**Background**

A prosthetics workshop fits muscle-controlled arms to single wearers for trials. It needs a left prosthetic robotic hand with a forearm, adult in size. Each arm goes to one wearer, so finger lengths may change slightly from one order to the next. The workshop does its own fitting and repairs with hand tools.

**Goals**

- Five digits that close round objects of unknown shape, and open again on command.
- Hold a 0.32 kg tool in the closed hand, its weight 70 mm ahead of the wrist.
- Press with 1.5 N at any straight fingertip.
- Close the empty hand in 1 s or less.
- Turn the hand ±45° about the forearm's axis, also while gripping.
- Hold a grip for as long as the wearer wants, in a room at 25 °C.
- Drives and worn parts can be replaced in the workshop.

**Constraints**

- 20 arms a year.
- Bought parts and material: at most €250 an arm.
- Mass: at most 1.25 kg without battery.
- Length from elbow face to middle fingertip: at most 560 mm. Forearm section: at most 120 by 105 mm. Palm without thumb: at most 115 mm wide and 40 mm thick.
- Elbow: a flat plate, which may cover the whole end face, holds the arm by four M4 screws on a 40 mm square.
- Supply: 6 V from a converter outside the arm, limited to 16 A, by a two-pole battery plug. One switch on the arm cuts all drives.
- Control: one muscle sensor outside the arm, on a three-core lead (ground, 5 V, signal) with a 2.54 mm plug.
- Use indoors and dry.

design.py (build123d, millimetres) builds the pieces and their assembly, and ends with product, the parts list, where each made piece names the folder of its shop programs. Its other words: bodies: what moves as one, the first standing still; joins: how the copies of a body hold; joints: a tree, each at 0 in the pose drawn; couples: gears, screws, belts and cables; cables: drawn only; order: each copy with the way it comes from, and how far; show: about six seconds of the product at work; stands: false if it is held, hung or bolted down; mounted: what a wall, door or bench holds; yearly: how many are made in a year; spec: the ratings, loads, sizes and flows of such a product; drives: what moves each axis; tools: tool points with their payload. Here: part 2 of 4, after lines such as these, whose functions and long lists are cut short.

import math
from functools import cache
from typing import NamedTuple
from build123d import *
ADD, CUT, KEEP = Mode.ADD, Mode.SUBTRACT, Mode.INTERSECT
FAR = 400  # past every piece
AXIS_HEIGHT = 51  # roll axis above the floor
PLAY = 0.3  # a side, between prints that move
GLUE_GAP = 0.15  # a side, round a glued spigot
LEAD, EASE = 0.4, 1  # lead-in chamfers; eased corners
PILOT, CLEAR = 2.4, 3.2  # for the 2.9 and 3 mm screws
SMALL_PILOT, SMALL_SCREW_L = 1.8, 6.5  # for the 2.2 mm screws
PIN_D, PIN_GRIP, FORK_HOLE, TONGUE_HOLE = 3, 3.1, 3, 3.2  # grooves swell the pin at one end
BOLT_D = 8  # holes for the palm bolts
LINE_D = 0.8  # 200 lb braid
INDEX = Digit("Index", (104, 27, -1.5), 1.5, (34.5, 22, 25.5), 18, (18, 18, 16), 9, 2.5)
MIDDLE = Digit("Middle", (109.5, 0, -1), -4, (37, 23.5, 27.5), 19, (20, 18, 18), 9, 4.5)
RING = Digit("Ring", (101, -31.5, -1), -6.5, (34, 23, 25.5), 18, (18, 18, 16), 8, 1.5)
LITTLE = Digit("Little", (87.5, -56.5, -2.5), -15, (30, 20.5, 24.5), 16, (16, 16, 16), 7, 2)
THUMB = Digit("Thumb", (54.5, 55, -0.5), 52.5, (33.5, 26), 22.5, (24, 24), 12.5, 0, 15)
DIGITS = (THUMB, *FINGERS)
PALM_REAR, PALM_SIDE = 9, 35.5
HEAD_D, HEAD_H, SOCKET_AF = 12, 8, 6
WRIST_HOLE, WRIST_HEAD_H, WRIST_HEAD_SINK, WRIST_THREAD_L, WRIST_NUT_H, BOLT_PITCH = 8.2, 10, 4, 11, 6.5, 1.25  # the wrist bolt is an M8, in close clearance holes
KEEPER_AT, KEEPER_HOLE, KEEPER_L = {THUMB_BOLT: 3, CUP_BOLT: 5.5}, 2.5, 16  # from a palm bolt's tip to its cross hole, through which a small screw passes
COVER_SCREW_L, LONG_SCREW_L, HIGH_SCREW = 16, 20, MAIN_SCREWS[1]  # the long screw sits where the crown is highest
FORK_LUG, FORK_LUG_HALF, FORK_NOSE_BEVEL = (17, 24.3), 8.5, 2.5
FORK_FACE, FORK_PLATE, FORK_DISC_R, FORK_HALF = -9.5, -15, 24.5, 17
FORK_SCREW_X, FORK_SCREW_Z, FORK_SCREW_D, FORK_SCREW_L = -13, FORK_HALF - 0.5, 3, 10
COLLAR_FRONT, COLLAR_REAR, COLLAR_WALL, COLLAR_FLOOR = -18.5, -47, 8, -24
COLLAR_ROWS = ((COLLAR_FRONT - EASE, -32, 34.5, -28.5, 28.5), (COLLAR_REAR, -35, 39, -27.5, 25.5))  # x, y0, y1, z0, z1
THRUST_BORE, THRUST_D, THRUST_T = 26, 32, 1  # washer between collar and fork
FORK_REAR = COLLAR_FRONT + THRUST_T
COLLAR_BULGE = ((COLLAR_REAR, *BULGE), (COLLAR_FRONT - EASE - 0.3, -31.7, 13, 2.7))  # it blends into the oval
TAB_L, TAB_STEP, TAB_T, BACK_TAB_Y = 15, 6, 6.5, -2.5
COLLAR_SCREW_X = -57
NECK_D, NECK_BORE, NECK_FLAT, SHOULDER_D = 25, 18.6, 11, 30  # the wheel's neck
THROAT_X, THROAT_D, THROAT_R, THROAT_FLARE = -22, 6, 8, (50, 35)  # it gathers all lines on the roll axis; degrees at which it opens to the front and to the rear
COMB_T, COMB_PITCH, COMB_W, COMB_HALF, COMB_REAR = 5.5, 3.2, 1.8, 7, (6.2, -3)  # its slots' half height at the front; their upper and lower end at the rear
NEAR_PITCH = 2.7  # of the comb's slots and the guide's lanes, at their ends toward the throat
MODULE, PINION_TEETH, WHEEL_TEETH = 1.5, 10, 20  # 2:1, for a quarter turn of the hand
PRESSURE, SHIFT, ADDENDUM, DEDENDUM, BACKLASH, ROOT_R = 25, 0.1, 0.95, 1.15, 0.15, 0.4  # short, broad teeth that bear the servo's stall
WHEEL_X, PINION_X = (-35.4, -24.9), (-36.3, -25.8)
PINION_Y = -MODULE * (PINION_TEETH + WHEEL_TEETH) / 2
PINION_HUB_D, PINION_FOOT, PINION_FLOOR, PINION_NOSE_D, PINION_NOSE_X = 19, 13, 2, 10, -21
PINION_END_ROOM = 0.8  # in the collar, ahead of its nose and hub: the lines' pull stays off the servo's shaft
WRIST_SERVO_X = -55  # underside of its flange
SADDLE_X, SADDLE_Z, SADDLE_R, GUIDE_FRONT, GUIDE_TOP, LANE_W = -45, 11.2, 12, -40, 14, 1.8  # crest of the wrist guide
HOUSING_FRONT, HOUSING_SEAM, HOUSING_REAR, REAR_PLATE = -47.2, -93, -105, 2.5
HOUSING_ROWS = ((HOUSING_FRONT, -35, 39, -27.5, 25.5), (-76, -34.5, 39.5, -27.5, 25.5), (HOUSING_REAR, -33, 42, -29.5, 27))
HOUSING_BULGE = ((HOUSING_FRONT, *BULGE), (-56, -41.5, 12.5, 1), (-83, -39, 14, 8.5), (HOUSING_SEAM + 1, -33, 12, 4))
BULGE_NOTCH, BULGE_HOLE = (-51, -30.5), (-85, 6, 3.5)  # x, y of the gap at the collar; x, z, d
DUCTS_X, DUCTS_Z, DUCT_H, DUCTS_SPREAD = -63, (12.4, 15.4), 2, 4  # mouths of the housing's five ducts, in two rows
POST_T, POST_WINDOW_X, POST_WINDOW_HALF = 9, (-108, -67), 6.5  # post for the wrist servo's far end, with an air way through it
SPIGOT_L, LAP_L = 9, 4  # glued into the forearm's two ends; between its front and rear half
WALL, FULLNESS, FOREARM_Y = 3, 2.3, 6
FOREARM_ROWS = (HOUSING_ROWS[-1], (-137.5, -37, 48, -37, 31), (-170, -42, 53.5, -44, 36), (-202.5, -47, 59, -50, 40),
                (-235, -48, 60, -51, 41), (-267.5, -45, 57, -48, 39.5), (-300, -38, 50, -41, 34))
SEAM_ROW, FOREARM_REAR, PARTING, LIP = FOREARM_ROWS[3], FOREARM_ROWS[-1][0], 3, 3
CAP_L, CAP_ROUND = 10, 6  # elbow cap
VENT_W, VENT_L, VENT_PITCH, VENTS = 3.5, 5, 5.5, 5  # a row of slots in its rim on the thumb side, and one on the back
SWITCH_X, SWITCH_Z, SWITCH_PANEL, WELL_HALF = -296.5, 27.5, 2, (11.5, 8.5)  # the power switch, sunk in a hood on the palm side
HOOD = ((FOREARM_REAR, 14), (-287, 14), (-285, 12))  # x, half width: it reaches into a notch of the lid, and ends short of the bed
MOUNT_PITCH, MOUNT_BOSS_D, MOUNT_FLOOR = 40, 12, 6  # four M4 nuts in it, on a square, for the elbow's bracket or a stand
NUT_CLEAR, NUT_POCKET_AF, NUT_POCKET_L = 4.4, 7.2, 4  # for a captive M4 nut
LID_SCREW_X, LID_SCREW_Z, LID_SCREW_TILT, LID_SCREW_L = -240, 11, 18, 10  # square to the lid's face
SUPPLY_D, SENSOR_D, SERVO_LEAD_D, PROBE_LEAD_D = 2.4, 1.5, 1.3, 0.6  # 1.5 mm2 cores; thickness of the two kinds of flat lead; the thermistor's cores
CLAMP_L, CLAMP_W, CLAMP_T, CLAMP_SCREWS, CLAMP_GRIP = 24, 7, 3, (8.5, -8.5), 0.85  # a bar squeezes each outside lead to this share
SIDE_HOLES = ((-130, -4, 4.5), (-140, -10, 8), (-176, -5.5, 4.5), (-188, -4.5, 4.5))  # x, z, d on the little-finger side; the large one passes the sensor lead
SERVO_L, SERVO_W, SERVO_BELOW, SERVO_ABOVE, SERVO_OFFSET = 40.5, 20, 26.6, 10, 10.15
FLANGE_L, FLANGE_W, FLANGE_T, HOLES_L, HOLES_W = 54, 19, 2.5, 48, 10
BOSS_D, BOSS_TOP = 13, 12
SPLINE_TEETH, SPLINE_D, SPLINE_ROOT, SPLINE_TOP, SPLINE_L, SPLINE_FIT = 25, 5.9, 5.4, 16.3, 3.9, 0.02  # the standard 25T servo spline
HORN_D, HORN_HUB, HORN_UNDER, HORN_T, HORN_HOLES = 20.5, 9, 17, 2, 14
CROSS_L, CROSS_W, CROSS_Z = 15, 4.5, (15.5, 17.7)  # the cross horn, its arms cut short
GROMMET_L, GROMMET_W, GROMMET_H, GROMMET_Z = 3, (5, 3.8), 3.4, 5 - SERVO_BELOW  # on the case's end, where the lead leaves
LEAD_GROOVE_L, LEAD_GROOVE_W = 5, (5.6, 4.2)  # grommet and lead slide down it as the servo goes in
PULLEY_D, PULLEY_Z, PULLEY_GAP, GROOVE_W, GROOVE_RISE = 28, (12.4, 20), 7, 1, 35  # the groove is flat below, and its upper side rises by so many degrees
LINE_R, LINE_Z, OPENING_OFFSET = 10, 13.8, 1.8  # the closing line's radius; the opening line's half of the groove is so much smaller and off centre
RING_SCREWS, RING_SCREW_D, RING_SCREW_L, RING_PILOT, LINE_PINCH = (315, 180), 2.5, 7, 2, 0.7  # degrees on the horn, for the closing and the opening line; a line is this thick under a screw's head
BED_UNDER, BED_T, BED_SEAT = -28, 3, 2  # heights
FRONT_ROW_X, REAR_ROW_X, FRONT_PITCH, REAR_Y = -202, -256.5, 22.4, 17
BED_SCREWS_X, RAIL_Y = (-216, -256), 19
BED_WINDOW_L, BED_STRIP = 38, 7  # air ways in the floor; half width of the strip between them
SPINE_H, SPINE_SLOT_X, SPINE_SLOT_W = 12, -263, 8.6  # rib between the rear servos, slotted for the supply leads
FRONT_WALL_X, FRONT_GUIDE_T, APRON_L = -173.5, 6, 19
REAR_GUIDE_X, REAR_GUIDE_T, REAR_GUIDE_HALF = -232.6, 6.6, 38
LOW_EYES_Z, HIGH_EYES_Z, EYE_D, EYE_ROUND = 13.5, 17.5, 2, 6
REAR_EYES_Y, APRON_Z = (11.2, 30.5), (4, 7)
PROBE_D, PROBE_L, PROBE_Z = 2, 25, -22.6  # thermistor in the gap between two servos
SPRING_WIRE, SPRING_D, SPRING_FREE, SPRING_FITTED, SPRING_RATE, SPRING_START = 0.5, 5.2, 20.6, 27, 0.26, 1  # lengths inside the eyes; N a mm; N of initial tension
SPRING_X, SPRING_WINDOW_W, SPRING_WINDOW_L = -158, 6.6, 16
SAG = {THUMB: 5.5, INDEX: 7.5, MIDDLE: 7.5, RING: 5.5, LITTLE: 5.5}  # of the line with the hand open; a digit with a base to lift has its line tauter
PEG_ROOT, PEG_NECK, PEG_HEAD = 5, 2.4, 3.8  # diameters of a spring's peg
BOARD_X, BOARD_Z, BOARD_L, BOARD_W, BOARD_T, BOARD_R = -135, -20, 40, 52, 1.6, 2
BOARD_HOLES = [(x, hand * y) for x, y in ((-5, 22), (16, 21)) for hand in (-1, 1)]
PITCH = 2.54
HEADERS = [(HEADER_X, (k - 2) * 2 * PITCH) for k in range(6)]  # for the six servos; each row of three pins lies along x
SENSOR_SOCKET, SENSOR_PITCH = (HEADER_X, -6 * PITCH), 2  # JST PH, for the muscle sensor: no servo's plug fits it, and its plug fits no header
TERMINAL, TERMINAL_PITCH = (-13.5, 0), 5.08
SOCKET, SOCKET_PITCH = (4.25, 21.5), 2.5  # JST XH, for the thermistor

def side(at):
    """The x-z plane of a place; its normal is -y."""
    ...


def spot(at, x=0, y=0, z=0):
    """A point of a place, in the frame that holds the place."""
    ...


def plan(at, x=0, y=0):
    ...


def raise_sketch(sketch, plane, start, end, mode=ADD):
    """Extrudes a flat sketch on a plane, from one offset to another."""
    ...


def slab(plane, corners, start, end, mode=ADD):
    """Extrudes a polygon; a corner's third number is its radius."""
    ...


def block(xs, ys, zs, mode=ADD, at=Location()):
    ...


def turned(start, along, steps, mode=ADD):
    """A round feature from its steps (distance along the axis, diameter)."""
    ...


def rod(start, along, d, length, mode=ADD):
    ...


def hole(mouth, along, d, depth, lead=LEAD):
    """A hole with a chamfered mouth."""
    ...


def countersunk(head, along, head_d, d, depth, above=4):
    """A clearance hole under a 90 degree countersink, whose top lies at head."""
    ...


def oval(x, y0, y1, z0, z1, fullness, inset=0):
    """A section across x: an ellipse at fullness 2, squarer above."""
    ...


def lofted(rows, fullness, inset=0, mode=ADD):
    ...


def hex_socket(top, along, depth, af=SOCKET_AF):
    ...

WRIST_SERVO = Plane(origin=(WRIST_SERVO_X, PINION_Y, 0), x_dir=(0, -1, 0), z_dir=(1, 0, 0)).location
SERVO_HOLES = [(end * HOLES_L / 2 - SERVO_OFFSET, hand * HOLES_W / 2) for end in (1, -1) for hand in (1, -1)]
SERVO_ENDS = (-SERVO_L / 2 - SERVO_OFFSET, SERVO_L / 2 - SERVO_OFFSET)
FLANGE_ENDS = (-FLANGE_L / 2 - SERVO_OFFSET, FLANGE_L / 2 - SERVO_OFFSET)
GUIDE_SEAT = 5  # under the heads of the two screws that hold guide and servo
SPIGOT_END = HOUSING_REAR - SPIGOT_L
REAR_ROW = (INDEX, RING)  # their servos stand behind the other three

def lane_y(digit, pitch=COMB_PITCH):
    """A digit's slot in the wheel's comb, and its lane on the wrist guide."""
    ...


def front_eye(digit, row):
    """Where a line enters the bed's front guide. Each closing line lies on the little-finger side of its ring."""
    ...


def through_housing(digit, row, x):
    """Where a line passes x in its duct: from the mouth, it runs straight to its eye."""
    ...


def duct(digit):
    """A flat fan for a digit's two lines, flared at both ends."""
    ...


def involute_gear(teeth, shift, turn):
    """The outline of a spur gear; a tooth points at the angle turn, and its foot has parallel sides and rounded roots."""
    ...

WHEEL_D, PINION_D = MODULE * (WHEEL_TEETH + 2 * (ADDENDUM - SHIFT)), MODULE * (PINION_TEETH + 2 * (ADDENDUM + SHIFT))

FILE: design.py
def make_wrist_wheel():
    """Its neck turns in the collar as a greased plain bearing, and its shoulder keeps the hand on; the lines' pull goes past it, from the
    fork to the thrust washer. The lines pass a comb of five slots, and then one rounded throat on the axis, so that the roll hardly
    changes their length"""
    (rear, front), shoulder, comb, bore = WHEEL_X, COLLAR_FLOOR - PLAY, FORK_FACE - COMB_T, NECK_BORE / 2
    with BuildPart() as wheel:
        raise_sketch(involute_gear(WHEEL_TEETH, -SHIFT, 180 / WHEEL_TEETH), Plane.YZ, rear, front)
        turned((0, 0, 0), (1, 0, 0), ((rear, WHEEL_D - 2 * EASE), (rear + 2 * EASE, WHEEL_D + 2 * EASE), (front, WHEEL_D + 2 * EASE)), KEEP)
        turned((0, 0, 0), (1, 0, 0), ((front, SHOULDER_D), (shoulder, SHOULDER_D), (shoulder, NECK_D), (FORK_FACE - 0.6, NECK_D), (FORK_FACE, NECK_D - 1.2)))
        block((FORK_REAR, 0), (-FAR, FAR), (-FAR, -NECK_FLAT), CUT)
        with BuildPart(mode=CUT):
            with BuildSketch():
                with BuildLine():
                    centre = Pos(THROAT_X, THROAT_D / 2 + THROAT_R)
                    inlet, waist, outlet = (plan(centre * Rot(0, 0, turn), 0, -THROAT_R) for turn in (THROAT_FLARE[0], 0, -THROAT_FLARE[1]))
                    mouth = (rear, outlet[1] + (outlet[0] - rear) * math.tan(math.radians(THROAT_FLARE[1])))
                    Polyline(outlet, mouth, (rear, 0), (comb, 0), (comb, bore), inlet)
                    ThreePointArc(inlet, waist, outlet)
                make_face()
            revolve(axis=Axis.X)
            for z in COMB_REAR:  # a sloping roof leads into the comb, and holds the fork's screw
                out = z + math.copysign(NECK_D, z)
                slab(Plane.XZ, ((comb, z), (comb, out), (comb - NECK_D, out)), -NECK_D, NECK_D, CUT)
        for digit in DIGITS:
            ends = ((FORK_FACE, lane_y(digit), COMB_HALF, -COMB_HALF), (comb, lane_y(digit, NEAR_PITCH), *COMB_REAR))
            loft([Plane.YZ.shift_origin((0, y, (z0 + z1) / 2)).offset(x) * Face.make_rect(COMB_W, z1 - z0) for x, y, z1, z0 in ends], mode=CUT)
        hole((FORK_SCREW_X, 0, NECK_D / 2), (0, 0, -1), PILOT, NECK_D / 2 - COMB_REAR[0] + 0.2, 0.2)
    return wheel.part


def spline(gap=0):
    """The corners of the servo's spline."""
    return [plan(Rot(0, 0, 180 * k / SPLINE_TEETH), (SPLINE_ROOT if k % 2 else SPLINE_D) / 2 + gap) for k in range(2 * SPLINE_TEETH)]


def spline_socket():
    slab(Plane.XY, spline(SPLINE_FIT), 0, SPLINE_TOP, CUT)
    hole((0, 0, SPLINE_TOP - SPLINE_L), (0, 0, 1), SPLINE_ROOT - 0.2, 1, 0.5)


def cross(gap=0):
    """The outline of the cross horn's arms."""
    with BuildSketch() as arms:
        for turn in (0, 90):
            Rectangle(CROSS_L + 2 * gap, CROSS_W + 2 * gap, rotation=turn)
    return arms.sketch


def make_pinion():
    """In the servo's frame. The servo's cross horn lies in its hub and drives it, and one screw draws both down on the shaft. Its nose runs in the collar."""
    start, end, tip = (x - WRIST_SERVO_X for x in (*PINION_X, PINION_NOSE_X))
    with BuildPart() as pinion:
        raise_sketch(involute_gear(PINION_TEETH, SHIFT, 0), Plane.XY, start, end)
        turned((0, 0, 0), (0, 0, 1), ((start, PINION_D + 2 * EASE), (end - 2 * EASE, PINION_D + 2 * EASE), (end, PINION_D - 2 * EASE)), KEEP)
        turned((0, 0, 0), (0, 0, 1), ((PINION_FOOT, PINION_HUB_D), (start, PINION_HUB_D), (start, PINION_NOSE_D), (tip - 0.6, PINION_NOSE_D), (tip, PINION_NOSE_D - 1.2)))
        raise_sketch(cross(0.1), Plane.XY, 0, CROSS_Z[1], CUT)
        hole((0, 0, PINION_FOOT), (0, 0, 1), HORN_HUB + PLAY, CROSS_Z[0] - PINION_FOOT + 0.2)
        turned((0, 0, CROSS_Z[1]), (0, 0, 1), ((0, CLEAR), (PINION_FLOOR, CLEAR), (PINION_FLOOR, 6.2), (tip, 6.2)), CUT)
    return pinion.part


def make_wrist_fork():
    y0, y1 = FORK_LUG
    with BuildPart() as fork_:
        turned((0, 0, 0), (1, 0, 0), ((FORK_REAR, 2 * FORK_DISC_R), (FORK_PLATE - 0.6, 2 * FORK_DISC_R), (FORK_PLATE, 2 * FORK_DISC_R - 1.2)))
        quarter = ((y1, FORK_LUG_HALF), (8, FORK_HALF))
        slab(Plane.YZ, [(sy * y, sz * z) for sy, sz, step in ((1, 1, 1), (-1, 1, -1), (-1, -1, 1), (1, -1, -1)) for y, z in quarter[::step]], FORK_PLATE - 1, FORK_FACE)
        nose, h, bevel = PALM_REAR, FORK_LUG_HALF, FORK_NOSE_BEVEL  # the flat noses lie on the palm, without play, and keep it straight
        for hand in (1, -1):
            slab(Plane.XZ, ((FORK_FACE, -h), (nose - bevel, -h), (nose, bevel - h), (nose, h - bevel), (nose - bevel, h), (FORK_FACE, h)), hand * y0, hand * y1)
        hole((0, -y1, 0), (0, 1, 0), WRIST_HOLE, 2 * y1 + 1)
        hole((0, y1, 0), (0, -1, 0), HEAD_D + 2 * PLAY, WRIST_HEAD_SINK, 0.2)
        with BuildSketch() as seat:
            Circle(NECK_D / 2 + 0.1)
            with Locations((0, -NECK_FLAT - 0.1)):
                Rectangle(NECK_D, NECK_D, align=(Align.CENTER, Align.MAX), mode=CUT)
        raise_sketch(seat.sketch, Plane.YZ, COLLAR_FRONT, FORK_FACE + 0.1, CUT)
        turned((FORK_SCREW_X, 0, FORK_SCREW_Z), (0, 0, -1), ((-FAR, 6.6), (0, 6.6), (0, CLEAR), (6, CLEAR)), CUT)
    return fork_.part


def bulge(rows):
    """On the little-finger side, over the servo's flange and lead: a crowned wedge that dies out in the oval."""
    sections = []
    for x, y, half, crown in rows:
        with BuildSketch(Plane.YZ.offset(x)) as section:
            with BuildLine():
                Polyline((y + crown, half), (y + 16, half + 5), (y + 16, -half - 5), (y + crown, -half))
                ThreePointArc((y + crown, -half), (y, 0), (y + crown, half))
            make_face()
        sections.append(section.sketch)
    loft(sections, ruled=True)


def lead_groove(at, top):
    """At the end of a servo's pocket, from the flange's seat down past the grommet."""
    (wide, narrow), end = (w / 2 for w in LEAD_GROOVE_W), SERVO_ENDS[1]
    slab(Plane(at), ((end, -wide), (end + LEAD_GROOVE_L, -narrow), (end + LEAD_GROOVE_L, narrow), (end, wide)), GROMMET_Z - GROMMET_H, top, CUT)


@cache
def housing_skin(inset=0):
    with BuildPart() as skin:
        lofted(HOUSING_ROWS, FULLNESS, inset)
    return skin.part


COLLAR_SCREWS = (((0, 0), (0, 0, 1)), ((BACK_TAB_Y, 0), (0, 0, -1)), ((0, 0), (0, 1, 0)))  # (y, z) on each screw's line, and the side that it comes from


@cache
def collar_screw(k):
    """The seat of that screw's head on the housing, and its direction."""
    (y, z), out = COLLAR_SCREWS[k]
    start = Vector(COLLAR_SCREW_X, y, z)
    reach = max((point - start).dot(Vector(out)) for point, _ in housing_skin().solid().find_intersection_points(Axis(start, out)))
    return start + Vector(out) * round(reach - 0.2, 1), -Vector(out)


def make_collar():
    with BuildPart() as collar:
        front, rear = (row[1:] for row in COLLAR_ROWS)
        loft([oval(COLLAR_FRONT, *front, FULLNESS, EASE), *(oval(*row, FULLNESS) for row in COLLAR_ROWS)], ruled=True)
        bulge(COLLAR_BULGE)
        # Three tabs reach into the housing: palm side, back and thumb side.
        with BuildPart():
            tab_rows = [(x, *COLLAR_ROWS[1][1:]) for x in (COLLAR_REAR, COLLAR_REAR - TAB_L)]
            lofted(tab_rows, FULLNESS, WALL + PLAY)
            with BuildPart(mode=KEEP):
                end, step = COLLAR_REAR - TAB_L, COLLAR_REAR - TAB_STEP
                tab = lambda mid: ((0, mid - 20), (step, mid - 20), (step, mid - 12), (end, mid - 6), (end, mid + 6), (step, mid + 12), (0, mid + 12))
                slab(Plane.XY, tab(0), 12, FAR)
                slab(Plane.XY, tab(BACK_TAB_Y), -FAR, -12)
                slab(Plane.XZ, ((0, -15), (step, -15), (step, -10), (end, -5), (end, 5), (step, 10), (step, 15), (0, 15)), -FAR, -24)
        at_screws = WALL + PLAY + TAB_T
        hollow = ((COLLAR_FLOOR, front, COLLAR_WALL), (COLLAR_REAR - 1, rear, COLLAR_WALL), (COLLAR_REAR - 4, rear, at_screws), (COLLAR_REAR - TAB_L - 1, rear, at_screws))
        loft([oval(x, *row, FULLNESS, wall) for x, row, wall in hollow], ruled=True, mode=CUT)
        # The bearings of the wheel's neck and of the pinion's nose, and room for the gears, the servo's top and the guide
        rod((COLLAR_FLOOR, 0, 0), (-1, 0, 0), WHEEL_D + 2 * PLAY, FAR, CUT)
        journal = NECK_D + PLAY
        turned((0, 0, 0), (1, 0, 0), ((COLLAR_FLOOR, journal + 2 * LEAD), (COLLAR_FLOOR + LEAD, journal), (COLLAR_FRONT - 0.2, journal), (COLLAR_FRONT, journal + 0.4)), CUT)
        teeth, hub, past_hub = PINION_D + 1, PINION_HUB_D + 1, PINION_X[0] + PINION_END_ROOM
        turned((0, PINION_Y, 0), (1, 0, 0), ((-FAR, hub), (past_hub, hub), (past_hub + 0.5, teeth), (COLLAR_FLOOR - 2, teeth), (COLLAR_FLOOR, teeth - 4)), CUT)
        hole((COLLAR_FLOOR, PINION_Y, 0), (1, 0, 0), PINION_NOSE_D + PLAY, PINION_NOSE_X + PINION_END_ROOM - COLLAR_FLOOR)
        block((SERVO_ENDS[0], SERVO_ENDS[1] + 0.5), (-10.5, 10.5), (-20, SERVO_ABOVE + 1.2), CUT, WRIST_SERVO)
        block((COLLAR_REAR - TAB_L - 1, GUIDE_FRONT + 1), (-11, 18), (-10.5, GUIDE_TOP + 0.5), CUT)
        block((DUCTS_X, COLLAR_REAR), (-11, 11), (0, DUCTS_Z[1] + DUCT_H / 2 + 0.1), CUT)
        for k in range(len(COLLAR_SCREWS)):
            seat, inward = collar_screw(k)
            rod(seat, inward, PILOT, 11, CUT)
    return collar.part


def make_wrist_housing():
    """Its spigot is a cup, closed by the rear plate. A rib holds a duct for each digit, so that lines pushed in at the front come out in the forearm."""
    rear_row, plate = HOUSING_ROWS[-1][1:], SPIGOT_END + REAR_PLATE
    with BuildPart() as housing:
        add(housing_skin())
        with BuildPart(mode=CUT):
            block((HOUSING_SEAM - 0.3, HOUSING_SEAM + 0.3), (-FAR, FAR), (-FAR, FAR))
            add(housing_skin(0.25), mode=CUT)
        bulge(HOUSING_BULGE)
        lofted([(HOUSING_REAR, *rear_row), (SPIGOT_END + LEAD, *rear_row)], FULLNESS, WALL + GLUE_GAP)
        loft([oval(SPIGOT_END + LEAD, *rear_row, FULLNESS, WALL + GLUE_GAP), oval(SPIGOT_END, *rear_row, FULLNESS, WALL + GLUE_GAP + LEAD)])
        with BuildPart(mode=CUT):
            add(housing_skin(WALL))
            block((HOUSING_REAR - 1, HOUSING_REAR + WALL), (-FAR, FAR), (-FAR, FAR), CUT)
            lofted([(HOUSING_REAR + WALL + 1, *rear_row), (plate, *rear_row)], FULLNESS, WALL + GLUE_GAP + REAR_PLATE)
            block((SERVO_ENDS[0] - POST_T, SERVO_ENDS[0]), (-10.5, 10), (-FAR, 0), CUT, WRIST_SERVO)  # post for the servo's far end, tied to the rib
            block((SERVO_ENDS[1], FAR), (-FAR, FAR), (-FAR, 0), CUT, WRIST_SERVO)  # seat for its near end
            slab(Plane.XY, ((DUCTS_X, -13), (DUCTS_X, 13), (SPIGOT_END, 26), (SPIGOT_END, -20)), SERVO_W / 2 + PLAY, FAR, CUT)  # the rib
        block((SERVO_ENDS[0] - PLAY, SERVO_ENDS[1] + PLAY), (-SERVO_W / 2 - PLAY, SERVO_W / 2 + PLAY), (-SERVO_BELOW - 1, 20), CUT, WRIST_SERVO)
        block((0, FLANGE_ENDS[1] + PLAY), (-FLANGE_W / 2 - PLAY, FLANGE_W / 2 + PLAY), (0, 20), CUT, WRIST_SERVO)
        block((BULGE_NOTCH[0], 0), (-FAR, BULGE_NOTCH[1]), (-FAR, FAR), CUT)
        for x, y in SERVO_HOLES:
            hole(spot(WRIST_SERVO, x, y), (-1, 0, 0), PILOT, 8 if x > 0 else 10)
        # The servo's lead lies in a groove in the bulge, turns in behind the case, and leaves by a window in the rear plate.
        lead_groove(WRIST_SERVO, 1)
        end, out, narrow = SERVO_ENDS[1], SERVO_ENDS[1] + LEAD_GROOVE_L, LEAD_GROOVE_W[1] / 2
        slab(side(WRIST_SERVO), ((end - 4, GROMMET_Z), (out, GROMMET_Z), (out, -SERVO_BELOW), (end - 4, -SERVO_BELOW - 15)), -narrow, narrow, CUT)
        with BuildSketch() as window:
            with Locations((-9, -2)):
                RectangleRounded(30, 18, 5)
        raise_sketch(window.sketch, Plane.YZ, SPIGOT_END - 1, plate + 0.5, CUT)
        with BuildPart(mode=CUT):
            x, z, d = BULGE_HOLE
            rod((x, PINION_Y, z), (0, -1, 0), d, 30)
            (sill, peak), half = POST_WINDOW_X, POST_WINDOW_HALF
            slab(Plane.XZ, ((sill, -half), (peak - half, -half), (peak, 0), (peak - half, half), (sill, half)), SERVO_ENDS[0] - POST_T - PINION_Y - EASE, 0)
            for digit in DIGITS:
                duct(digit)
            for k in range(len(COLLAR_SCREWS)):
                turned(*collar_screw(k), ((-3, 6), (0, 6), (0, CLEAR), (WALL + 1, CLEAR)))
    return housing.part


def make_wrist_guide():
    """A round saddle that leads the lines from the wheel's throat over the wrist servo. Its five lanes fan out and are open, so it is changed without unthreading."""
    foot, top, edge = WRIST_SERVO_X + FLANGE_T, WRIST_SERVO_X + SERVO_ABOVE, SERVO_W / 2 + 0.1
    case_end = PINION_Y - SERVO_ENDS[0] + 0.2
    with BuildPart() as guide:
        slab(Plane.YZ, ((-10, GUIDE_TOP), (17.2, GUIDE_TOP), (17.2, -9.5), (-10, -9.5)), foot, GUIDE_FRONT)
        block((foot - 1, top + 0.1), (-FAR, case_end), (-FAR, edge), CUT)
        with BuildSketch() as lane:
            Polygon((foot - 1, SADDLE_Z), (SADDLE_X, SADDLE_Z), (SADDLE_X, 0), (0, 0), (0, 2 * GUIDE_TOP), (foot - 1, 2 * GUIDE_TOP), align=None)
            with Locations((SADDLE_X, SADDLE_Z - SADDLE_R)):
                Circle(SADDLE_R, mode=CUT)
        for digit in DIGITS:
            near = lane_y(digit, NEAR_PITCH)
            fan = math.degrees(math.atan2(near - lane_y(digit), GUIDE_FRONT - foot))
            raise_sketch(lane.sketch, side(Pos(GUIDE_FRONT, near) * Rot(0, 0, fan) * Pos(-GUIDE_FRONT, 0)), -LANE_W / 2, LANE_W / 2, CUT)
        for x, y in SERVO_HOLES[2:]:
            turned(spot(WRIST_SERVO, x, y, FLANGE_T + GUIDE_SEAT), (-1, 0, 0), ((-10, 6), (0, 6), (0, CLEAR), (GUIDE_SEAT + 1, CLEAR)), CUT)
    return guide.part


# ================================================================ forearm
@cache
def forearm_skin(inset=0):
    with BuildPart() as skin:
        lofted(FOREARM_ROWS, FULLNESS, inset)
    return skin.part


@cache
def lid_screw(hand):
    """The seat of a lid screw's head, and its direction."""
    start, across = Vector(LID_SCREW_X, FOREARM_Y, LID_SCREW_Z), Vector(0, hand, 0)
    reach = max((point - start).dot(across) for point, _ in forearm_skin().solid().find_intersection_points(Axis(start, across)))
    inward = -across.rotate(Axis.X, hand * LID_SCREW_TILT)
    return start + across * round(reach, 1) + inward * 0.6, inward


def nut_seat(hand):
    head, inward = lid_screw(hand)
    return Plane(origin=head + inward * NUT_DEPTH, x_dir=(1, 0, 0), z_dir=inward).location

def clamp_seat(at, d, count, mode):
    """The groove for some cores side by side under a clamp bar, and the pilots for its two screws."""
    block((-CLAMP_W, CLAMP_W), (-count * d / 2 - PLAY, count * d / 2 + PLAY), (-CLAMP_GRIP * d, 0.2), mode, at)
    for y in CLAMP_SCREWS:
        turned(spot(at, 0, y), at.position - spot(at, 0, 0, 1), ((-0.2, PILOT + 1.2), (LEAD, PILOT), (7.5, PILOT)), mode)


def make_lead_clamp():
    """Relieves a lead that leaves the forearm"""
    with BuildPart() as bar:
        with BuildSketch():
            RectangleRounded(CLAMP_W, CLAMP_L, EASE)
            with Locations(*((0, y) for y in CLAMP_SCREWS)):
                Circle(CLEAR / 2, mode=CUT)
        extrude(amount=CLAMP_T)
        chamfer(bar.faces().sort_by()[0].outer_wire().edges(), LEAD)
    return bar.part


NUT_DEPTH = 6.5  # of a captive nut under its screw's head
BED = Pos(0, FOREARM_Y, 0)
BOARD = Pos(BOARD_X, FOREARM_Y, BOARD_Z)
CAP_END, CAP_Z = FOREARM_REAR - CAP_L, sum(FOREARM_ROWS[-1][3:]) / 2
SUPPLY_CLAMP = BED * Plane(origin=(CAP_END + 5.7, -25, CAP_Z), x_dir=(0, 1, 0), z_dir=(-1, 0, 0)).location  # x along the lead, inward
SENSOR_CLAMP = Pos(SIDE_HOLES[1][0], -26.5, -9.3) * Rot(0, 0, 90)


@cache
def base_shell():
    """The back half of the forearm, with a lip for the lid, a parallel seat for the spigot at each end, and ribs for the bed, the board and a
    lead's clamp. A step on each rail backs the bed against the lines' pull. The ribs' ends slope, to be printed upright."""
    between = (FOREARM_REAR + SPIGOT_L + 0.5, SPIGOT_END - 0.5)
    x, z, deep = LID_SCREW_X, LID_SCREW_Z, -2 * AXIS_HEIGHT
    with BuildPart() as fittings:
        step = FRONT_WALL_X + 0.2
        for y, half, rear in ((-RAIL_Y, 2, -278), (0, 4, SPINE_SLOT_X + 2), (RAIL_Y, 2, -278)):
            rail = ((rear, 0), (step, 0), (step, 4), (step + 5, 4), (step + 39, -30), (rear - 30, -30))
            slab(side(BED * Pos(0, 0, BED_UNDER)), rail, -y - half, -y + half)
        for u, v in BOARD_HOLES:
            slab(side(BOARD), ((u - 3.5, 0), (u + 3.5, 0), (u + 23.5, -20), (u - 3.5, -20)), -v - 3.5, -v + 3.5)
        block((between[1], 0), (-FAR, FAR), (-FAR, FAR), CUT)
        slab(Plane(SENSOR_CLAMP), ((CLAMP_W / 2, CLAMP_L / 2), (CLAMP_W / 2, -CLAMP_L / 2), (CLAMP_W / 2 - 15, -CLAMP_L / 2 - 15), (CLAMP_W / 2 - 15, CLAMP_L / 2)), -20, 0)
        for hand in (1, -1):  # bosses for the captive nuts
            slab(side(nut_seat(hand)), ((-6, 3.2), (6, 3.2), (21, -11.8), (-21, -11.8)), -6.5, 6.5)
    with BuildPart() as room:
        add(forearm_skin(WALL))
        block(between, (-FAR, FAR), (PARTING - LIP, FAR), CUT)
        add(forearm_skin(WALL + 2))
        block(between, (-FAR, FAR), (-FAR, FAR), KEEP)
        add(fittings.part, mode=CUT)
    with BuildPart() as lip:
        slab(Plane.XZ, ((between[0], PARTING), (between[0], PARTING + LIP), (x - 26, PARTING + LIP), (x - 7, z + 6), (x + 7, z + 6), (x + 26, PARTING + LIP),
                        (between[1], PARTING + LIP), (between[1], PARTING)), deep, -deep)
        add(forearm_skin(WALL + PLAY), mode=KEEP)
    with BuildPart() as holes:
        for u in BED_SCREWS_X:
            turned((u, FOREARM_Y, BED_UNDER), (0, 0, -1), ((-0.2, PILOT + 1.2), (LEAD, PILOT), (10.5, PILOT)))
        for u, v in BOARD_HOLES:
            rod(spot(BOARD, u, v), (0, 0, -1), SMALL_PILOT, 5.8)
        for hand in (1, -1):
            rod(*lid_screw(hand), NUT_CLEAR, LID_SCREW_L)
            with BuildSketch(Plane(nut_seat(hand))):
                RegularPolygon(NUT_POCKET_AF / 2, 6, major_radius=False)
            extrude(amount=NUT_POCKET_L)
        for u, v, d in SIDE_HOLES:
            rod((u, SENSOR_CLAMP.position.Y - CLAMP_W / 2 - 0.5, v), (0, -1, 0), d, 40)
        clamp_seat(SENSOR_CLAMP, SENSOR_D, 3, ADD)
    with BuildPart() as shell:
        add(forearm_skin())
        block((-FAR, 0), (-FAR, FAR), (PARTING, FAR), CUT)
        add(lip.part)
        add(room.part, mode=CUT)
        for (end, *outline), inner in zip((FOREARM_ROWS[-1], FOREARM_ROWS[0]), between):
            lofted([(end, *outline), (inner, *outline)], FULLNESS, WALL, CUT)
        add(holes.part, mode=CUT)
    return shell.part


def hood_outline(gap=0):
    half = [(x + (gap if x > FOREARM_REAR else -gap), y + gap) for x, y in HOOD]
    return [(x, FOREARM_Y + hand * y) for hand in (1, -1) for x, y in half[::hand]]


@cache
def lid():
    with BuildPart() as shell:
        add(forearm_skin())
        add(forearm_skin(WALL), mode=CUT)
        block((-FAR, 0), (-FAR, FAR), (-FAR, PARTING), CUT)
        slab(Plane.XY, hood_outline(PLAY), 0, FAR, CUT)
        for hand in (1, -1):
            turned(*lid_screw(hand), ((-4, 8.4), (0, 8.4), (0, NUT_CLEAR), (6, NUT_CLEAR)), CUT)
    return shell.part


def shell_half(whole, front):
    """Front and rear half are glued on a lap: the inner half of the wall runs on from the rear one."""
    x, *outline = SEAM_ROW
    with BuildPart() as behind:
        block((x, -FAR), (-FAR, FAR), (-FAR, FAR))
        extrude(oval(x, *outline, FULLNESS, WALL / 2 + (0.1 if front else 0.1 + GLUE_GAP)), LAP_L + front * GLUE_GAP, dir=(1, 0, 0))
    with BuildPart() as half:
        add(whole)
        add(behind.part, mode=CUT if front else KEEP)
    return half.part


def make_front_shell():
    return shell_half(base_shell(), front=True)


def make_rear_shell():
    return shell_half(base_shell(), front=False)


def make_front_lid():
    return shell_half(lid(), front=True)


def make_rear_lid():
    return shell_half(lid(), front=False)


SWITCH_AT = BED * Pos(SWITCH_X, 0, SWITCH_Z) * Rot(0, 0, 90)
MOUNT_NUTS = [Plane(origin=(CAP_END + MOUNT_FLOOR, FOREARM_Y + y * MOUNT_PITCH / 2, CAP_Z + z * MOUNT_PITCH / 2), x_dir=(0, 1, 0), z_dir=(1, 0, 0)).location for y in (1, -1) for z in (1, -1)]


def make_elbow_cap():
    """Closes the forearm. The arm is bolted on by its flat face and four nuts, so all else opens sideways: the power switch lies sunk in a hood on
    the palm side, the supply leads run in a groove to the little-finger side, under a sunk clamp, and the vents are in the rim"""
    row = FOREARM_ROWS[-1][1:]
    with BuildPart() as cap:
        loft([oval(FOREARM_REAR - depth, *row, FULLNESS, inset) for depth, inset in ((EASE, 0), (CAP_L / 2, 1.7), (CAP_L, CAP_ROUND + 1))])
        lofted([(FOREARM_REAR - EASE, *row), (FOREARM_REAR, *row)], FULLNESS)
        loft([oval(FOREARM_REAR + along, *row, FULLNESS, WALL + GLUE_GAP + lead) for along, lead in ((0, 0), (SPIGOT_L - LEAD, 0), (SPIGOT_L, LEAD))], ruled=True)
        with BuildPart(mode=CUT):
            loft([oval(x, *row, FULLNESS, inset) for x, inset in ((FOREARM_REAR + SPIGOT_L + 1, 2 * WALL), (FOREARM_REAR, 2 * WALL), (CAP_END + WALL, CAP_ROUND + 2))], ruled=True)
            block((-FAR, CLAMP_W / 2 + 2), (-CLAMP_L / 2 - 1.5, CLAMP_L / 2 + 1.5), (-9.5, CAP_L), CUT, SUPPLY_CLAMP)  # pad for the clamp
            block((-FAR, FAR), (-FAR, FAR), (-SWITCH_PANEL, FAR), CUT, SWITCH_AT)
            with BuildSketch() as bosses:  # each runs on into the wall
                with Locations((FOREARM_Y, CAP_Z)), PolarLocations(MOUNT_PITCH / math.sqrt(2) + MOUNT_BOSS_D, len(MOUNT_NUTS), 45):
                    SlotCenterToCenter(2 * MOUNT_BOSS_D, MOUNT_BOSS_D)
            raise_sketch(bosses.sketch, Plane.YZ, CAP_END, CAP_END + MOUNT_FLOOR + NUT_POCKET_L - 0.5, CUT)
        with BuildPart():
            add(forearm_skin())
            slab(Plane.XY, hood_outline(), SWITCH_Z - SWITCH_PANEL, AXIS_HEIGHT, KEEP)
        with BuildPart(mode=CUT):
            for seat in MOUNT_NUTS:
                turned(spot(seat, 0, 0, -MOUNT_FLOOR), (1, 0, 0), ((-0.2, NUT_CLEAR + 1.2), (LEAD, NUT_CLEAR), (CAP_L, NUT_CLEAR)))
                with BuildSketch(Plane(seat)):
                    RegularPolygon(NUT_POCKET_AF / 2, 6, major_radius=False)
                extrude(amount=NUT_POCKET_L)
            across, along = WELL_HALF  # the well's rear wall leans back, to meet the rim squarely
            well = ((-along, 0), (along, 0), (along, EASE), (along + CAP_L, CAP_L + EASE), (-along, 2 * CAP_L))
            slab(Plane(SWITCH_AT * Plane.YZ.location), well, -across, across)
            block((-9.6, 9.6), (-6.45, 6.45), (-2 * SWITCH_PANEL, 0), ADD, SWITCH_AT)  # panel cut-out of a 21 x 15 rocker switch
            block((-CLAMP_W / 2 - PLAY, CLAMP_W / 2 + PLAY), (-CLAMP_L / 2 - PLAY, CLAMP_L / 2 + PLAY), (0, CAP_L), ADD, SUPPLY_CLAMP)
            half = ((CLAMP_W, SUPPLY_D + PLAY), (-10, SUPPLY_D + PLAY), (-20, 2 * SUPPLY_D))  # the groove widens toward the rim
            slab(Plane(SUPPLY_CLAMP), (*half, *((x, -y) for x, y in half[::-1])), -CLAMP_GRIP * SUPPLY_D, CAP_L)
            clamp_seat(SUPPLY_CLAMP, SUPPLY_D, 2, ADD)
            with BuildSketch() as vents, GridLocations(0, VENT_PITCH, 1, VENTS):
                SlotOverall(VENT_L, VENT_W)
            for outward in ((0, 1, 0), (0, 0, -1)):
                rim = Plane(origin=(CAP_END + WALL + 0.5 + VENT_L / 2, FOREARM_Y, CAP_Z), x_dir=(1, 0, 0), z_dir=outward)
                raise_sketch(vents.sketch, rim, MOUNT_PITCH / 2, AXIS_HEIGHT)
    return cap.part


# ================================================================ servo bed
# Each digit's servo on the bed. Turned 180 degrees, its output lies toward the elbow.
SERVO_AT = {digit: BED * Pos(x + (SERVO_OFFSET if turn == 0 else -SERVO_OFFSET), y, BED_SEAT) * Rot(0, 0, turn) for digit, x, y, turn in (
    (THUMB, FRONT_ROW_X, FRONT_PITCH, 180), (INDEX, REAR_ROW_X, REAR_Y, 180), (MIDDLE, FRONT_ROW_X, 0, 0), (RING, REAR_ROW_X, -REAR_Y, 180), (LITTLE, FRONT_ROW_X, -FRONT_PITCH, 180))}
BED_TOP = BED_UNDER + BED_T
RING_AT = {digit: at * Rot(0, 0, 180 if digit is MIDDLE else 0) for digit, at in SERVO_AT.items()}  # with the hand open, every ring's gap looks to the little-finger side
FRONT_GUIDE_SCREW, FRONT_GUIDE_FOOT = (16.5, -10), -23  # y, z: between two springs
PROBE_AT = Vector(FRONT_WALL_X, FRONT_PITCH / 2, PROBE_Z)
REAR_GUIDE_Z = (LOW_EYES_Z - 3, LOW_EYES_Z + 7)


def make_servo_bed():
    case, floor = SERVO_L / 2 + PLAY, BED_TOP - BED_SEAT
    wide, narrow, end = FRONT_PITCH + SERVO_W / 2, REAR_Y + SERVO_W / 2 - 1.5, REAR_ROW_X - case - 7.5
    with BuildPart() as bed:
        slab(Plane.XY, ((FRONT_WALL_X, -wide + 3), (FRONT_WALL_X, wide - 3), (FRONT_ROW_X + case, wide), (REAR_ROW_X + case, wide), (end, narrow), (end, -narrow),
                        (REAR_ROW_X + case, -wide), (FRONT_ROW_X + case, -wide)), BED_UNDER, BED_SEAT)
        block((FRONT_ROW_X - case, FRONT_ROW_X + case), (-FAR, FAR), (BED_TOP, FAR), CUT)
        block((REAR_ROW_X - case, REAR_ROW_X + case), (-FAR, FAR), (BED_TOP, FAR), CUT)
        block((-FAR, REAR_ROW_X), (-8, 8), (BED_UNDER + SPINE_H, FAR), CUT)
        spine = REAR_Y - SERVO_W / 2 - PLAY
        block((REAR_ROW_X - case, REAR_ROW_X + case), (-spine, spine), (BED_TOP, BED_UNDER + SPINE_H))
        block((-FAR, SPINE_SLOT_X), (-SPINE_SLOT_W / 2, SPINE_SLOT_W / 2), (-FAR, FAR), CUT)
        for hand in (1, -1):
            for row in (FRONT_ROW_X, REAR_ROW_X):  # the floor is open under the servos, but for strips on the shell's rails
                for inner, outer in ((BED_STRIP, RAIL_Y - BED_T), (RAIL_Y + BED_T, FAR)):
                    block((row - BED_WINDOW_L / 2, row + BED_WINDOW_L / 2), (hand * inner, hand * outer), (-FAR, 0), CUT)
            ledge = FRONT_GUIDE_FOOT - 0.1  # keeps the front guide from turning on its screw
            slab(Plane.XZ, ((FRONT_WALL_X, ledge), (FRONT_WALL_X + 3, ledge), (FRONT_WALL_X + 3, ledge - 1), (FRONT_WALL_X, ledge - 4.5)), hand * 22, hand * 28)
        block((REAR_GUIDE_X - REAR_GUIDE_T / 2, REAR_GUIDE_X + REAR_GUIDE_T / 2), (-4, 4), (0, REAR_GUIDE_Z[0]))
        for digit, at in SERVO_AT.items():
            here = BED.inverse() * at
            for x, y in SERVO_HOLES:
                hole(spot(here, x, y), (0, 0, -1), PILOT, 8.5)
            # Each lead slides down its groove, and gets out under a sloping roof: through a tunnel at the case's end, or sideways beside the front row
            lead_groove(here, 1)
            if digit in (THUMB, LITTLE):
                outward = math.copysign(1, here.position.Y)
                slab(side(here), ((SERVO_ENDS[1], floor), (21, floor), (21, -19), (SERVO_ENDS[1], -8)), -4.5 * outward, SERVO_W * outward, CUT)
            else:
                slab(Plane(here * Plane.YZ.location), ((-4.5, floor), (4.5, floor), (4.5, -17), (0, -12), (-4.5, -17)), 0, FLANGE_ENDS[1] + 9, CUT)
        for x in BED_SCREWS_X:
            countersunk((x, 0, BED_TOP - 0.2), (0, 0, -1), 6, CLEAR, BED_T + 1, SPINE_H)
        hole((FRONT_WALL_X, *FRONT_GUIDE_SCREW), (-1, 0, 0), PILOT, 8)
        hole(PROBE_AT, (-1, 0, 0), PROBE_D + 2 * GLUE_GAP, FRONT_WALL_X - FRONT_ROW_X)
        hole((REAR_GUIDE_X, 0, REAR_GUIDE_Z[0]), (0, 0, -1), PILOT, 8)
    return bed.part


def eye(x0, x1, y, z):
    """A hole for one line along x, shaped like an hourglass, so that the line meets no edge."""
    half = (x1 - x0) / 2
    mouth = EYE_D / 2 + EYE_ROUND - math.sqrt(EYE_ROUND**2 - half**2)
    with BuildSketch(Plane.XY.offset(z).shift_origin((x0 + half, y, z))) as profile:
        with BuildLine():
            Polyline((-half, mouth), (-half, 0), (half, 0), (half, mouth))
            ThreePointArc((half, mouth), (0, EYE_D / 2), (-half, mouth))
        make_face()
    revolve(profile.sketch, Axis((0, y, z), (1, 0, 0)), mode=CUT)


def sprung_span(digit):
    """The corners of an opening line between housing and front guide: the duct's outlet, the spring's eye and the guide's eye."""
    outlet, eye_at = through_housing(digit, -1, SPIGOT_END), front_eye(digit, -1) - Vector(FRONT_GUIDE_T / 4, 0, 0)
    straight = eye_at + (outlet - eye_at) * ((SPRING_X - eye_at.X) / (outlet.X - eye_at.X))
    return outlet, straight - Vector(0, 0, SAG[digit]), eye_at


def spring_at(digit):
    """A spring's place: origin inside its lower eye. The line slides in the upper eye, so the spring halves the line's angle."""
    outlet, corner, eye_at = sprung_span(digit)
    up = ((outlet - corner).normalized() + (eye_at - corner).normalized()).normalized()
    return Plane(origin=corner - up * (SPRING_FITTED - LINE_D), x_dir=Vector(0, 1, 0).cross(up), z_dir=up).location


def make_front_guide():
    """A wall with ten eyes, screwed to the bed's front, and an apron that keeps the lines off the leads. The five springs hang on pegs at its foot,
    and reach their lines through the apron."""
    x0, x1 = FRONT_WALL_X, FRONT_WALL_X + FRONT_GUIDE_T
    half = ((34.5, FRONT_GUIDE_FOOT), (34.5, -8), (36.5, 0), (36.5, 15.5), (31, 21.5), (24, 23))
    with BuildPart() as guide:
        slab(Plane.YZ, (*half, *((-y, z) for y, z in half[::-1])), x0, x1)
        slab(Plane.YZ, ((-6, -FAR), (-6, -10), (6, -10), (6, PROBE_Z + 3), (14, PROBE_Z + 3), (14, -FAR)), x0, x1, CUT)  # for the middle servo's and the thermistor's lead
        slab(Plane.XY, ((x1, -33), (x1 + APRON_L, -25), (x1 + APRON_L, 25), (x1, 33)), *APRON_Z)
        for hand in (1, -1):
            slab(Plane.XZ, ((x1, APRON_Z[1]), (x1 + APRON_L - 4, APRON_Z[1]), (x1, APRON_Z[1] + 4)), hand * 14.5, hand * 16.5)
        for digit in DIGITS:
            for row in (1, -1):
                eye(x0, x1, *tuple(spot(BED.inverse(), *front_eye(digit, row)))[1:])
            at = BED.inverse() * spring_at(digit)
            y, out = spot(at, 0, 0, SPRING_FITTED).Y, FAR * (digit in (THUMB, INDEX))  # these two windows run out at the apron's corner
            reach = APRON_L if out or digit in REAR_ROW else SPRING_WINDOW_L  # a low line dips into the apron, so its window is open in front
            block((x1, x1 + reach), (y - SPRING_WINDOW_W / 2, y + SPRING_WINDOW_W / 2 + out), APRON_Z, CUT)
            neck = spot(at, 0, 0, -SPRING_WIRE / 2) + Vector(0, 0, (PEG_NECK + SPRING_WIRE) / 2 + 0.02)
            turned(neck, (1, 0, 0), ((x1 - neck.X, PEG_ROOT), (-0.6, PEG_NECK), (0.6, PEG_NECK), (1.3, PEG_HEAD), (1.6, PEG_HEAD), (2, PEG_HEAD - 2 * LEAD)))
        block((x1 + APRON_L - 1.8, 0), (-4.3, 4.3), APRON_Z, CUT)  # lets a driver down to the terminal
        hole((x1, *FRONT_GUIDE_SCREW), (-1, 0, 0), CLEAR, FRONT_GUIDE_T + 1, 0.2)
    return guide.part


def make_rear_guide():
    """A bar on the bed's post; it leads the rear rings' lines under the front rings."""
    x0, x1 = REAR_GUIDE_X - REAR_GUIDE_T / 2, REAR_GUIDE_X + REAR_GUIDE_T / 2
    with BuildPart() as guide:
        block((x0, x1), (-REAR_GUIDE_HALF, REAR_GUIDE_HALF), (REAR_GUIDE_Z[0], REAR_GUIDE_Z[1]))
        fillet(guide.edges().filter_by(Axis.X), 2)
        for hand in (1, -1):
            block((x0, x1), (hand * (4 + GLUE_GAP), hand * 6.5), (REAR_GUIDE_Z[0] - 2.5, REAR_GUIDE_Z[0]))  # cheeks that grip the post
            for y in REAR_EYES_Y:
                eye(x0, x1, hand * y, LOW_EYES_Z)
        hole((REAR_GUIDE_X, 0, REAR_GUIDE_Z[1]), (0, 0, -1), CLEAR, 11, 0.2)
    return guide.part


def make_tendon_ring():
    """An open ring round the servo's horn, its gap toward +y. The closing line winds on the -x half of its groove. The opening line unwinds
    from the +x half, which is smaller and off centre, so that it pays out only what the digit takes. In the servo's frame."""
    (z0, z1), foot, top = PULLEY_Z, LINE_Z - GROOVE_W / 2, LINE_Z + GROOVE_W / 2
    with BuildPart() as ring:
        turned((0, 0, 0), (0, 0, 1), ((z0, PULLEY_D), (z1, PULLEY_D)))
        for offset_, turn in ((0, 360), (OPENING_OFFSET, 180)):
            floor = LINE_R - LINE_D / 2 - offset_
            with BuildSketch(Plane.YZ.shift_origin((0, -offset_, 0))) as groove:
                Polygon((-floor, foot), (-floor - 10, foot), (-floor - 10, top + 10 * math.tan(math.radians(GROOVE_RISE))), (-floor, top), align=None)
            revolve(groove.sketch, Axis((0, -offset_, 0), (0, 0, 1)), turn, mode=CUT)
        with BuildSketch() as rim, Locations((0, -OPENING_OFFSET)):  # left off where the groove runs in under the horn
            Rectangle(PULLEY_D, PULLEY_D, align=Align.MIN)
            Circle(LINE_R, mode=CUT)
        raise_sketch(rim.sketch, Plane.XY, top, z1, CUT)
        hole((0, 0, z1), (0, 0, -1), HORN_D + PLAY, z1 - HORN_UNDER, 0.3)
        rod((0, 0, 0), (0, 0, 1), HORN_HUB + PLAY, z1, CUT)
        block((-PULLEY_GAP / 2, PULLEY_GAP / 2), (HORN_HOLES / 2 - 1.2, PULLEY_D), (0, z1), CUT)
        for turn in RING_SCREWS:
            rod(spot(Rot(0, 0, turn), HORN_HOLES / 2), (0, 0, 1), RING_PILOT, z1, CUT)
    return ring.part


def make_controller_board():
    """The bare controller board."""
    with BuildPart() as board:
        with BuildSketch():
            RectangleRounded(BOARD_L, BOARD_W, BOARD_R)
            with Locations(*BOARD_HOLES):
                Circle(2.7 / 2, mode=CUT)
            with Locations(*((x + k * PITCH, y) for x, y in HEADERS for k in (-1, 0, 1))):
                Circle(0.5, mode=CUT)
            with Locations(*((TERMINAL[0], TERMINAL[1] + hand * TERMINAL_PITCH / 2) for hand in (1, -1))):
                Circle(0.8, mode=CUT)
            with Locations(SOCKET), GridLocations(SOCKET_PITCH, 0, 2, 1):
                Circle(0.5, mode=CUT)
            with Locations(SENSOR_SOCKET), GridLocations(SENSOR_PITCH, 0, 3, 1):
                Circle(0.75 / 2, mode=CUT)
        extrude(amount=BOARD_T)
    return board.part


# ================================================================ bought parts
def cross_recess(top, d):
    for turn in (0, 90):
        slab(Plane(Rot(0, 0, turn) * Plane.XZ.location), ((-0.32 * d, top + 0.1), (-0.1 * d, top - 0.25 * d), (0.1 * d, top - 0.25 * d), (0.32 * d, top + 0.1)), -0.06 * d, 0.06 * d, CUT)


def pan_screw(d, length, head_d, head_h, point):
    with BuildPart() as screw:
        turned((0, 0, 0), (0, 0, -1), ((-head_h, 0.65 * head_d), (-0.55 * head_h, head_d), (0, head_d), (0, d), (length - point, d), (length, 0.2 * d if point > d / 2 else d - 2 * point)))
        cross_recess(head_h, head_d)
    return screw.part


def wood_screw(d, length):
    with BuildPart() as screw:
        turned((0, 0, 0), (0, 0, -1), ((0, 2 * d), (d / 2, d), (length - 1.2 * d, d), (length, 0.07 * d)))
        cross_recess(0, 2 * d)
    return screw.part


def make_cover_screw():
    return wood_screw(3, COVER_SCREW_L)


def make_long_cover_screw():
    return wood_screw(3, LONG_SCREW_L)


def make_bed_screw():
    return wood_screw(3, 12)


def make_servo_screw():
    return pan_screw(2.9, 9.5, 5.5, 2.4, 2.3)


def make_guide_screw():
    return pan_screw(2.9, 16, 5.5, 2.4, 2.3)


def make_wall_screw():
    return pan_screw(2.9, 13, 5.5, 2.4, 2.3)


def make_small_screw():
    return pan_screw(2.2, SMALL_SCREW_L, 4.2, 1.8, 1.8)


def make_keeper_screw():
    return pan_screw(2.2, KEEPER_L, 4.2, 1.8, 1.8)


def make_ring_screw():
    """For plastics: blunt, with a flange under its head."""
    with BuildPart() as screw:
        turned((0, 0, 0), (0, 0, -1), ((-2.2, 3), (-1.4, 4.4), (-0.6, 4.4), (-0.6, 6), (0, 6), (0, RING_SCREW_D), (RING_SCREW_L - 0.3, RING_SCREW_D), (RING_SCREW_L, RING_SCREW_D - 0.6)))
        cross_recess(2.2, 4.4)
    return screw.part


def make_fork_screw():
    """For plastics: blunt, so that it has full thread in the neck and no point near the lines."""
    return pan_screw(FORK_SCREW_D, FORK_SCREW_L, 6, 2.4, 0.4)


def make_horn_screw():
    return pan_screw(3, 6, 5.6, 2.4, 0.35)


def make_pinion_screw():
    return pan_screw(3, 8, 5.6, 2.4, 0.35)


def make_lid_screw():
    with BuildPart() as screw:
        turned((0, 0, 0), (0, 0, -1), ((-2.2, 3.1), (-0.9, 6.9), (-0.3, 7.6), (0, 7.6), (0, 4), (LID_SCREW_L - 0.5, 4), (LID_SCREW_L, 3.1)))
        hex_socket((0, 0, 2.2), (0, 0, -1), 1.5, 2.5)
    return screw.part


def hex_nut(d, af, height):
    with BuildPart() as nut:
        with BuildSketch():
            RegularPolygon(af / 2, 6, major_radius=False)
            Circle(d / 2, mode=CUT)
        extrude(amount=height)
        turned((0, 0, 0), (0, 0, 1), ((0, 0.95 * af), (0.1 * af, 1.3 * af), (height - 0.1 * af, 1.3 * af), (height, 0.95 * af)), KEEP)
    return nut.part


def make_captive_nut():
    return hex_nut(4, 7, 3.2)


def make_wrist_nut():
    return hex_nut(BOLT_D, 13, WRIST_NUT_H)


def make_thrust_washer():
    with BuildPart() as washer:
        with BuildSketch():
            Circle(THRUST_D / 2)
            Circle(THRUST_BORE / 2, mode=CUT)
        extrude(amount=THRUST_T)
    return washer.part


def make_tension_spring():
    """As fitted, along z from the inside of its lower eye."""
    r, eye_l = (SPRING_D - SPRING_WIRE) / 2, SPRING_D - 2 * SPRING_WIRE
    with BuildPart() as spring:
        with BuildSketch(Plane.XY.offset(eye_l)):
            Circle(SPRING_D / 2)
            Circle(eye_l / 2, mode=CUT)
        extrude(amount=SPRING_FITTED - 2 * eye_l)
        for end, inward in ((0, 1), (SPRING_FITTED, -1)):
            crown, shoulder, root = (end + inward * z for z in (-SPRING_WIRE / 2, eye_l / 2, eye_l + SPRING_WIRE))
            with BuildLine(Plane.YZ) as loop:
                Line((-r, root), (-r, shoulder))
                ThreePointArc((-r, shoulder), (0, crown), (r, shoulder))
                Line((r, shoulder), (r, root))
            with BuildSketch(Plane.XY.offset(root)) as wire, Locations((0, -r)):
                Circle(SPRING_WIRE / 2 - 0.01)
            sweep(wire.sketch, loop.wire())
    return spring.part


def hinge_pin(length):
    """A grooved pin with domed ends; origin in its middle, the grooved end toward -y. The ridges beside the grooves bite into one lug,
    and are drawn as a plain swelling"""
    with BuildPart() as pin:
        turned((0, -length / 2, 0), (0, 1, 0), ((0, PIN_GRIP), (0.28 * length, PIN_GRIP), (0.34 * length, PIN_D), (length, PIN_D)))
        fillet(pin.edges().filter_by(GeomType.CIRCLE).sort_by(Axis.Y)[::3], 0.8)
    return pin.part


def make_servo_case():
    with BuildPart() as case:
        block(SERVO_ENDS, (-SERVO_W / 2, SERVO_W / 2), (-SERVO_BELOW, SERVO_ABOVE))
        fillet(case.edges().filter_by(Axis.Z), 1.5)
        with BuildSketch():
            with Locations((-SERVO_OFFSET, 0)):
                RectangleRounded(FLANGE_L, FLANGE_W, 2)
            with Locations(*SERVO_HOLES):
                Circle(CLEAR / 2, mode=CUT)
        extrude(amount=FLANGE_T)
        turned((0, 0, SERVO_ABOVE), (0, 0, 1), ((0, 17), (0.7, 17), (0.7, BOSS_D), (BOSS_TOP - SERVO_ABOVE, BOSS_D)))
        rod((0, 0, BOSS_TOP), (0, 0, -1), SPLINE_D + 0.1, 8, CUT)
        (root, tip), end = (w / 2 for w in GROMMET_W), SERVO_ENDS[1]
        slab(Plane.XY, ((end, -root), (end + GROMMET_L, -tip), (end + GROMMET_L, tip), (end, root)), GROMMET_Z - GROMMET_H / 2, GROMMET_Z + GROMMET_H / 2)
    return case.part


def make_servo_output():
    """The shaft with its 25-tooth spline, tapped M3."""
    with BuildPart() as shaft:
        rod((0, 0, BOSS_TOP), (0, 0, -1), SPLINE_D + 0.04, 7.9)
        slab(Plane.XY, spline(), BOSS_TOP, SPLINE_TOP)
        rod((0, 0, SPLINE_TOP), (0, 0, -1), 3, 6, CUT)
    return shaft.part


def make_servo_horn():
    """The round horn that comes with the servo, in the servo's frame. Two of its holes are opened for the ring's screws."""
    with BuildPart() as horn:
        turned((0, 0, 0), (0, 0, 1), ((SPLINE_TOP - SPLINE_L, HORN_HUB), (HORN_UNDER, HORN_HUB), (HORN_UNDER, HORN_D), (HORN_UNDER + HORN_T, HORN_D)))
        spline_socket()
        rod((0, 0, 0), (0, 0, 1), CLEAR, FAR, CUT)
        rod((0, 0, SPLINE_TOP + 2), (0, 0, 1), 6.2, FAR, CUT)
        for turn in range(0, 360, 45):
            rod(spot(Rot(0, 0, turn), HORN_HOLES / 2, 0, HORN_UNDER), (0, 0, 1), RING_SCREW_D + 0.2 if turn in RING_SCREWS else 2, HORN_T, CUT)
    return horn.part


def make_cross_horn():
    """The cross horn that comes with the servo, in the servo's frame; its arms are cut short."""
    with BuildPart() as horn:
        rod((0, 0, SPLINE_TOP - SPLINE_L), (0, 0, 1), HORN_HUB, CROSS_Z[0] - SPLINE_TOP + SPLINE_L)
        raise_sketch(cross(), Plane.XY, *CROSS_Z)
        spline_socket()
        rod((0, 0, 0), (0, 0, 1), CLEAR, FAR, CUT)
    return horn.part


HEADER_H, HEADER_PIN, PLUG_H, TERMINAL_H, TERMINAL_HALF = 2.5, 6, 14, 14, 5.2


def make_header():
    """Three pins at 2.54; origin on the board's top."""
    with BuildPart() as header:
        block((-1.5 * PITCH, 1.5 * PITCH), (-PITCH / 2, PITCH / 2), (0, HEADER_H))
        with Locations((0, 0, -3)), GridLocations(PITCH, 0, 3, 1):
            Box(0.64, 0.64, 3 + HEADER_H + HEADER_PIN, align=(Align.CENTER, Align.CENTER, Align.MIN))
    return header.part


def make_lead_plug():
    """A JR servo plug; origin on its mouth. Its bevels find no key on a bare header, but 6 V is the middle pin, so a reversed plug does no harm."""
    with BuildPart() as plug:
        slab(Plane.XY, ((-3.9, -1.3), (3.9, -1.3), (3.9, 0.6), (3.2, 1.3), (-3.2, 1.3), (-3.9, 0.6)), 0, PLUG_H)
        with GridLocations(PITCH, 0, 3, 1):
            Box(0.6, 0.6, PLUG_H, align=(Align.CENTER, Align.CENTER, Align.MIN), mode=CUT)  # sprung contacts
            with Locations((0, 0, HEADER_PIN)):
                Box(1.8, 1.8, PLUG_H, align=(Align.CENTER, Align.CENTER, Align.MIN), mode=CUT)
    return plug.part


def make_terminal():
    """Two-way screw terminal at 5.08, its mouths toward -x; origin on the board's top."""
    with BuildPart() as terminal:
        slab(Plane.XZ, ((-TERMINAL_HALF, 0), (TERMINAL_HALF, 0), (TERMINAL_HALF, 9), (2.8, TERMINAL_H), (-2.8, TERMINAL_H), (-TERMINAL_HALF, 9)), -TERMINAL_PITCH, TERMINAL_PITCH)
        for hand in (1, -1):
            y = hand * TERMINAL_PITCH / 2
            rod((0, y, 0), (0, 0, -1), 1.3, 3.5)
            rod((0, y, TERMINAL_H), (0, 0, -1), 3.4, 1.5, CUT)
            rod((-TERMINAL_HALF, y, 4), (1, 0, 0), 3, 4, CUT)
    return terminal.part


SOCKET_H, SOCKET_FLOOR, PROBE_PLUG_H = 7, 2, 7.8


def make_probe_socket():
    """JST XH, two ways, keyed by the slot in its wall; origin on the board's top, between its pins."""
    with BuildPart() as socket:
        block((-3.7, 3.7), (-3.4, 2.35), (0, SOCKET_H))
        block((-2.95, 2.95), (-2.6, 1.6), (SOCKET_FLOOR, SOCKET_H), CUT)
        block((-1.6, 1.6), (0, 3), (SOCKET_FLOOR, SOCKET_H), CUT)
        with Locations((0, 0, -3.4)), GridLocations(SOCKET_PITCH, 0, 2, 1):
            Box(0.64, 0.64, 3.4 + SOCKET_H - 0.5, align=(Align.CENTER, Align.CENTER, Align.MIN))
    return socket.part
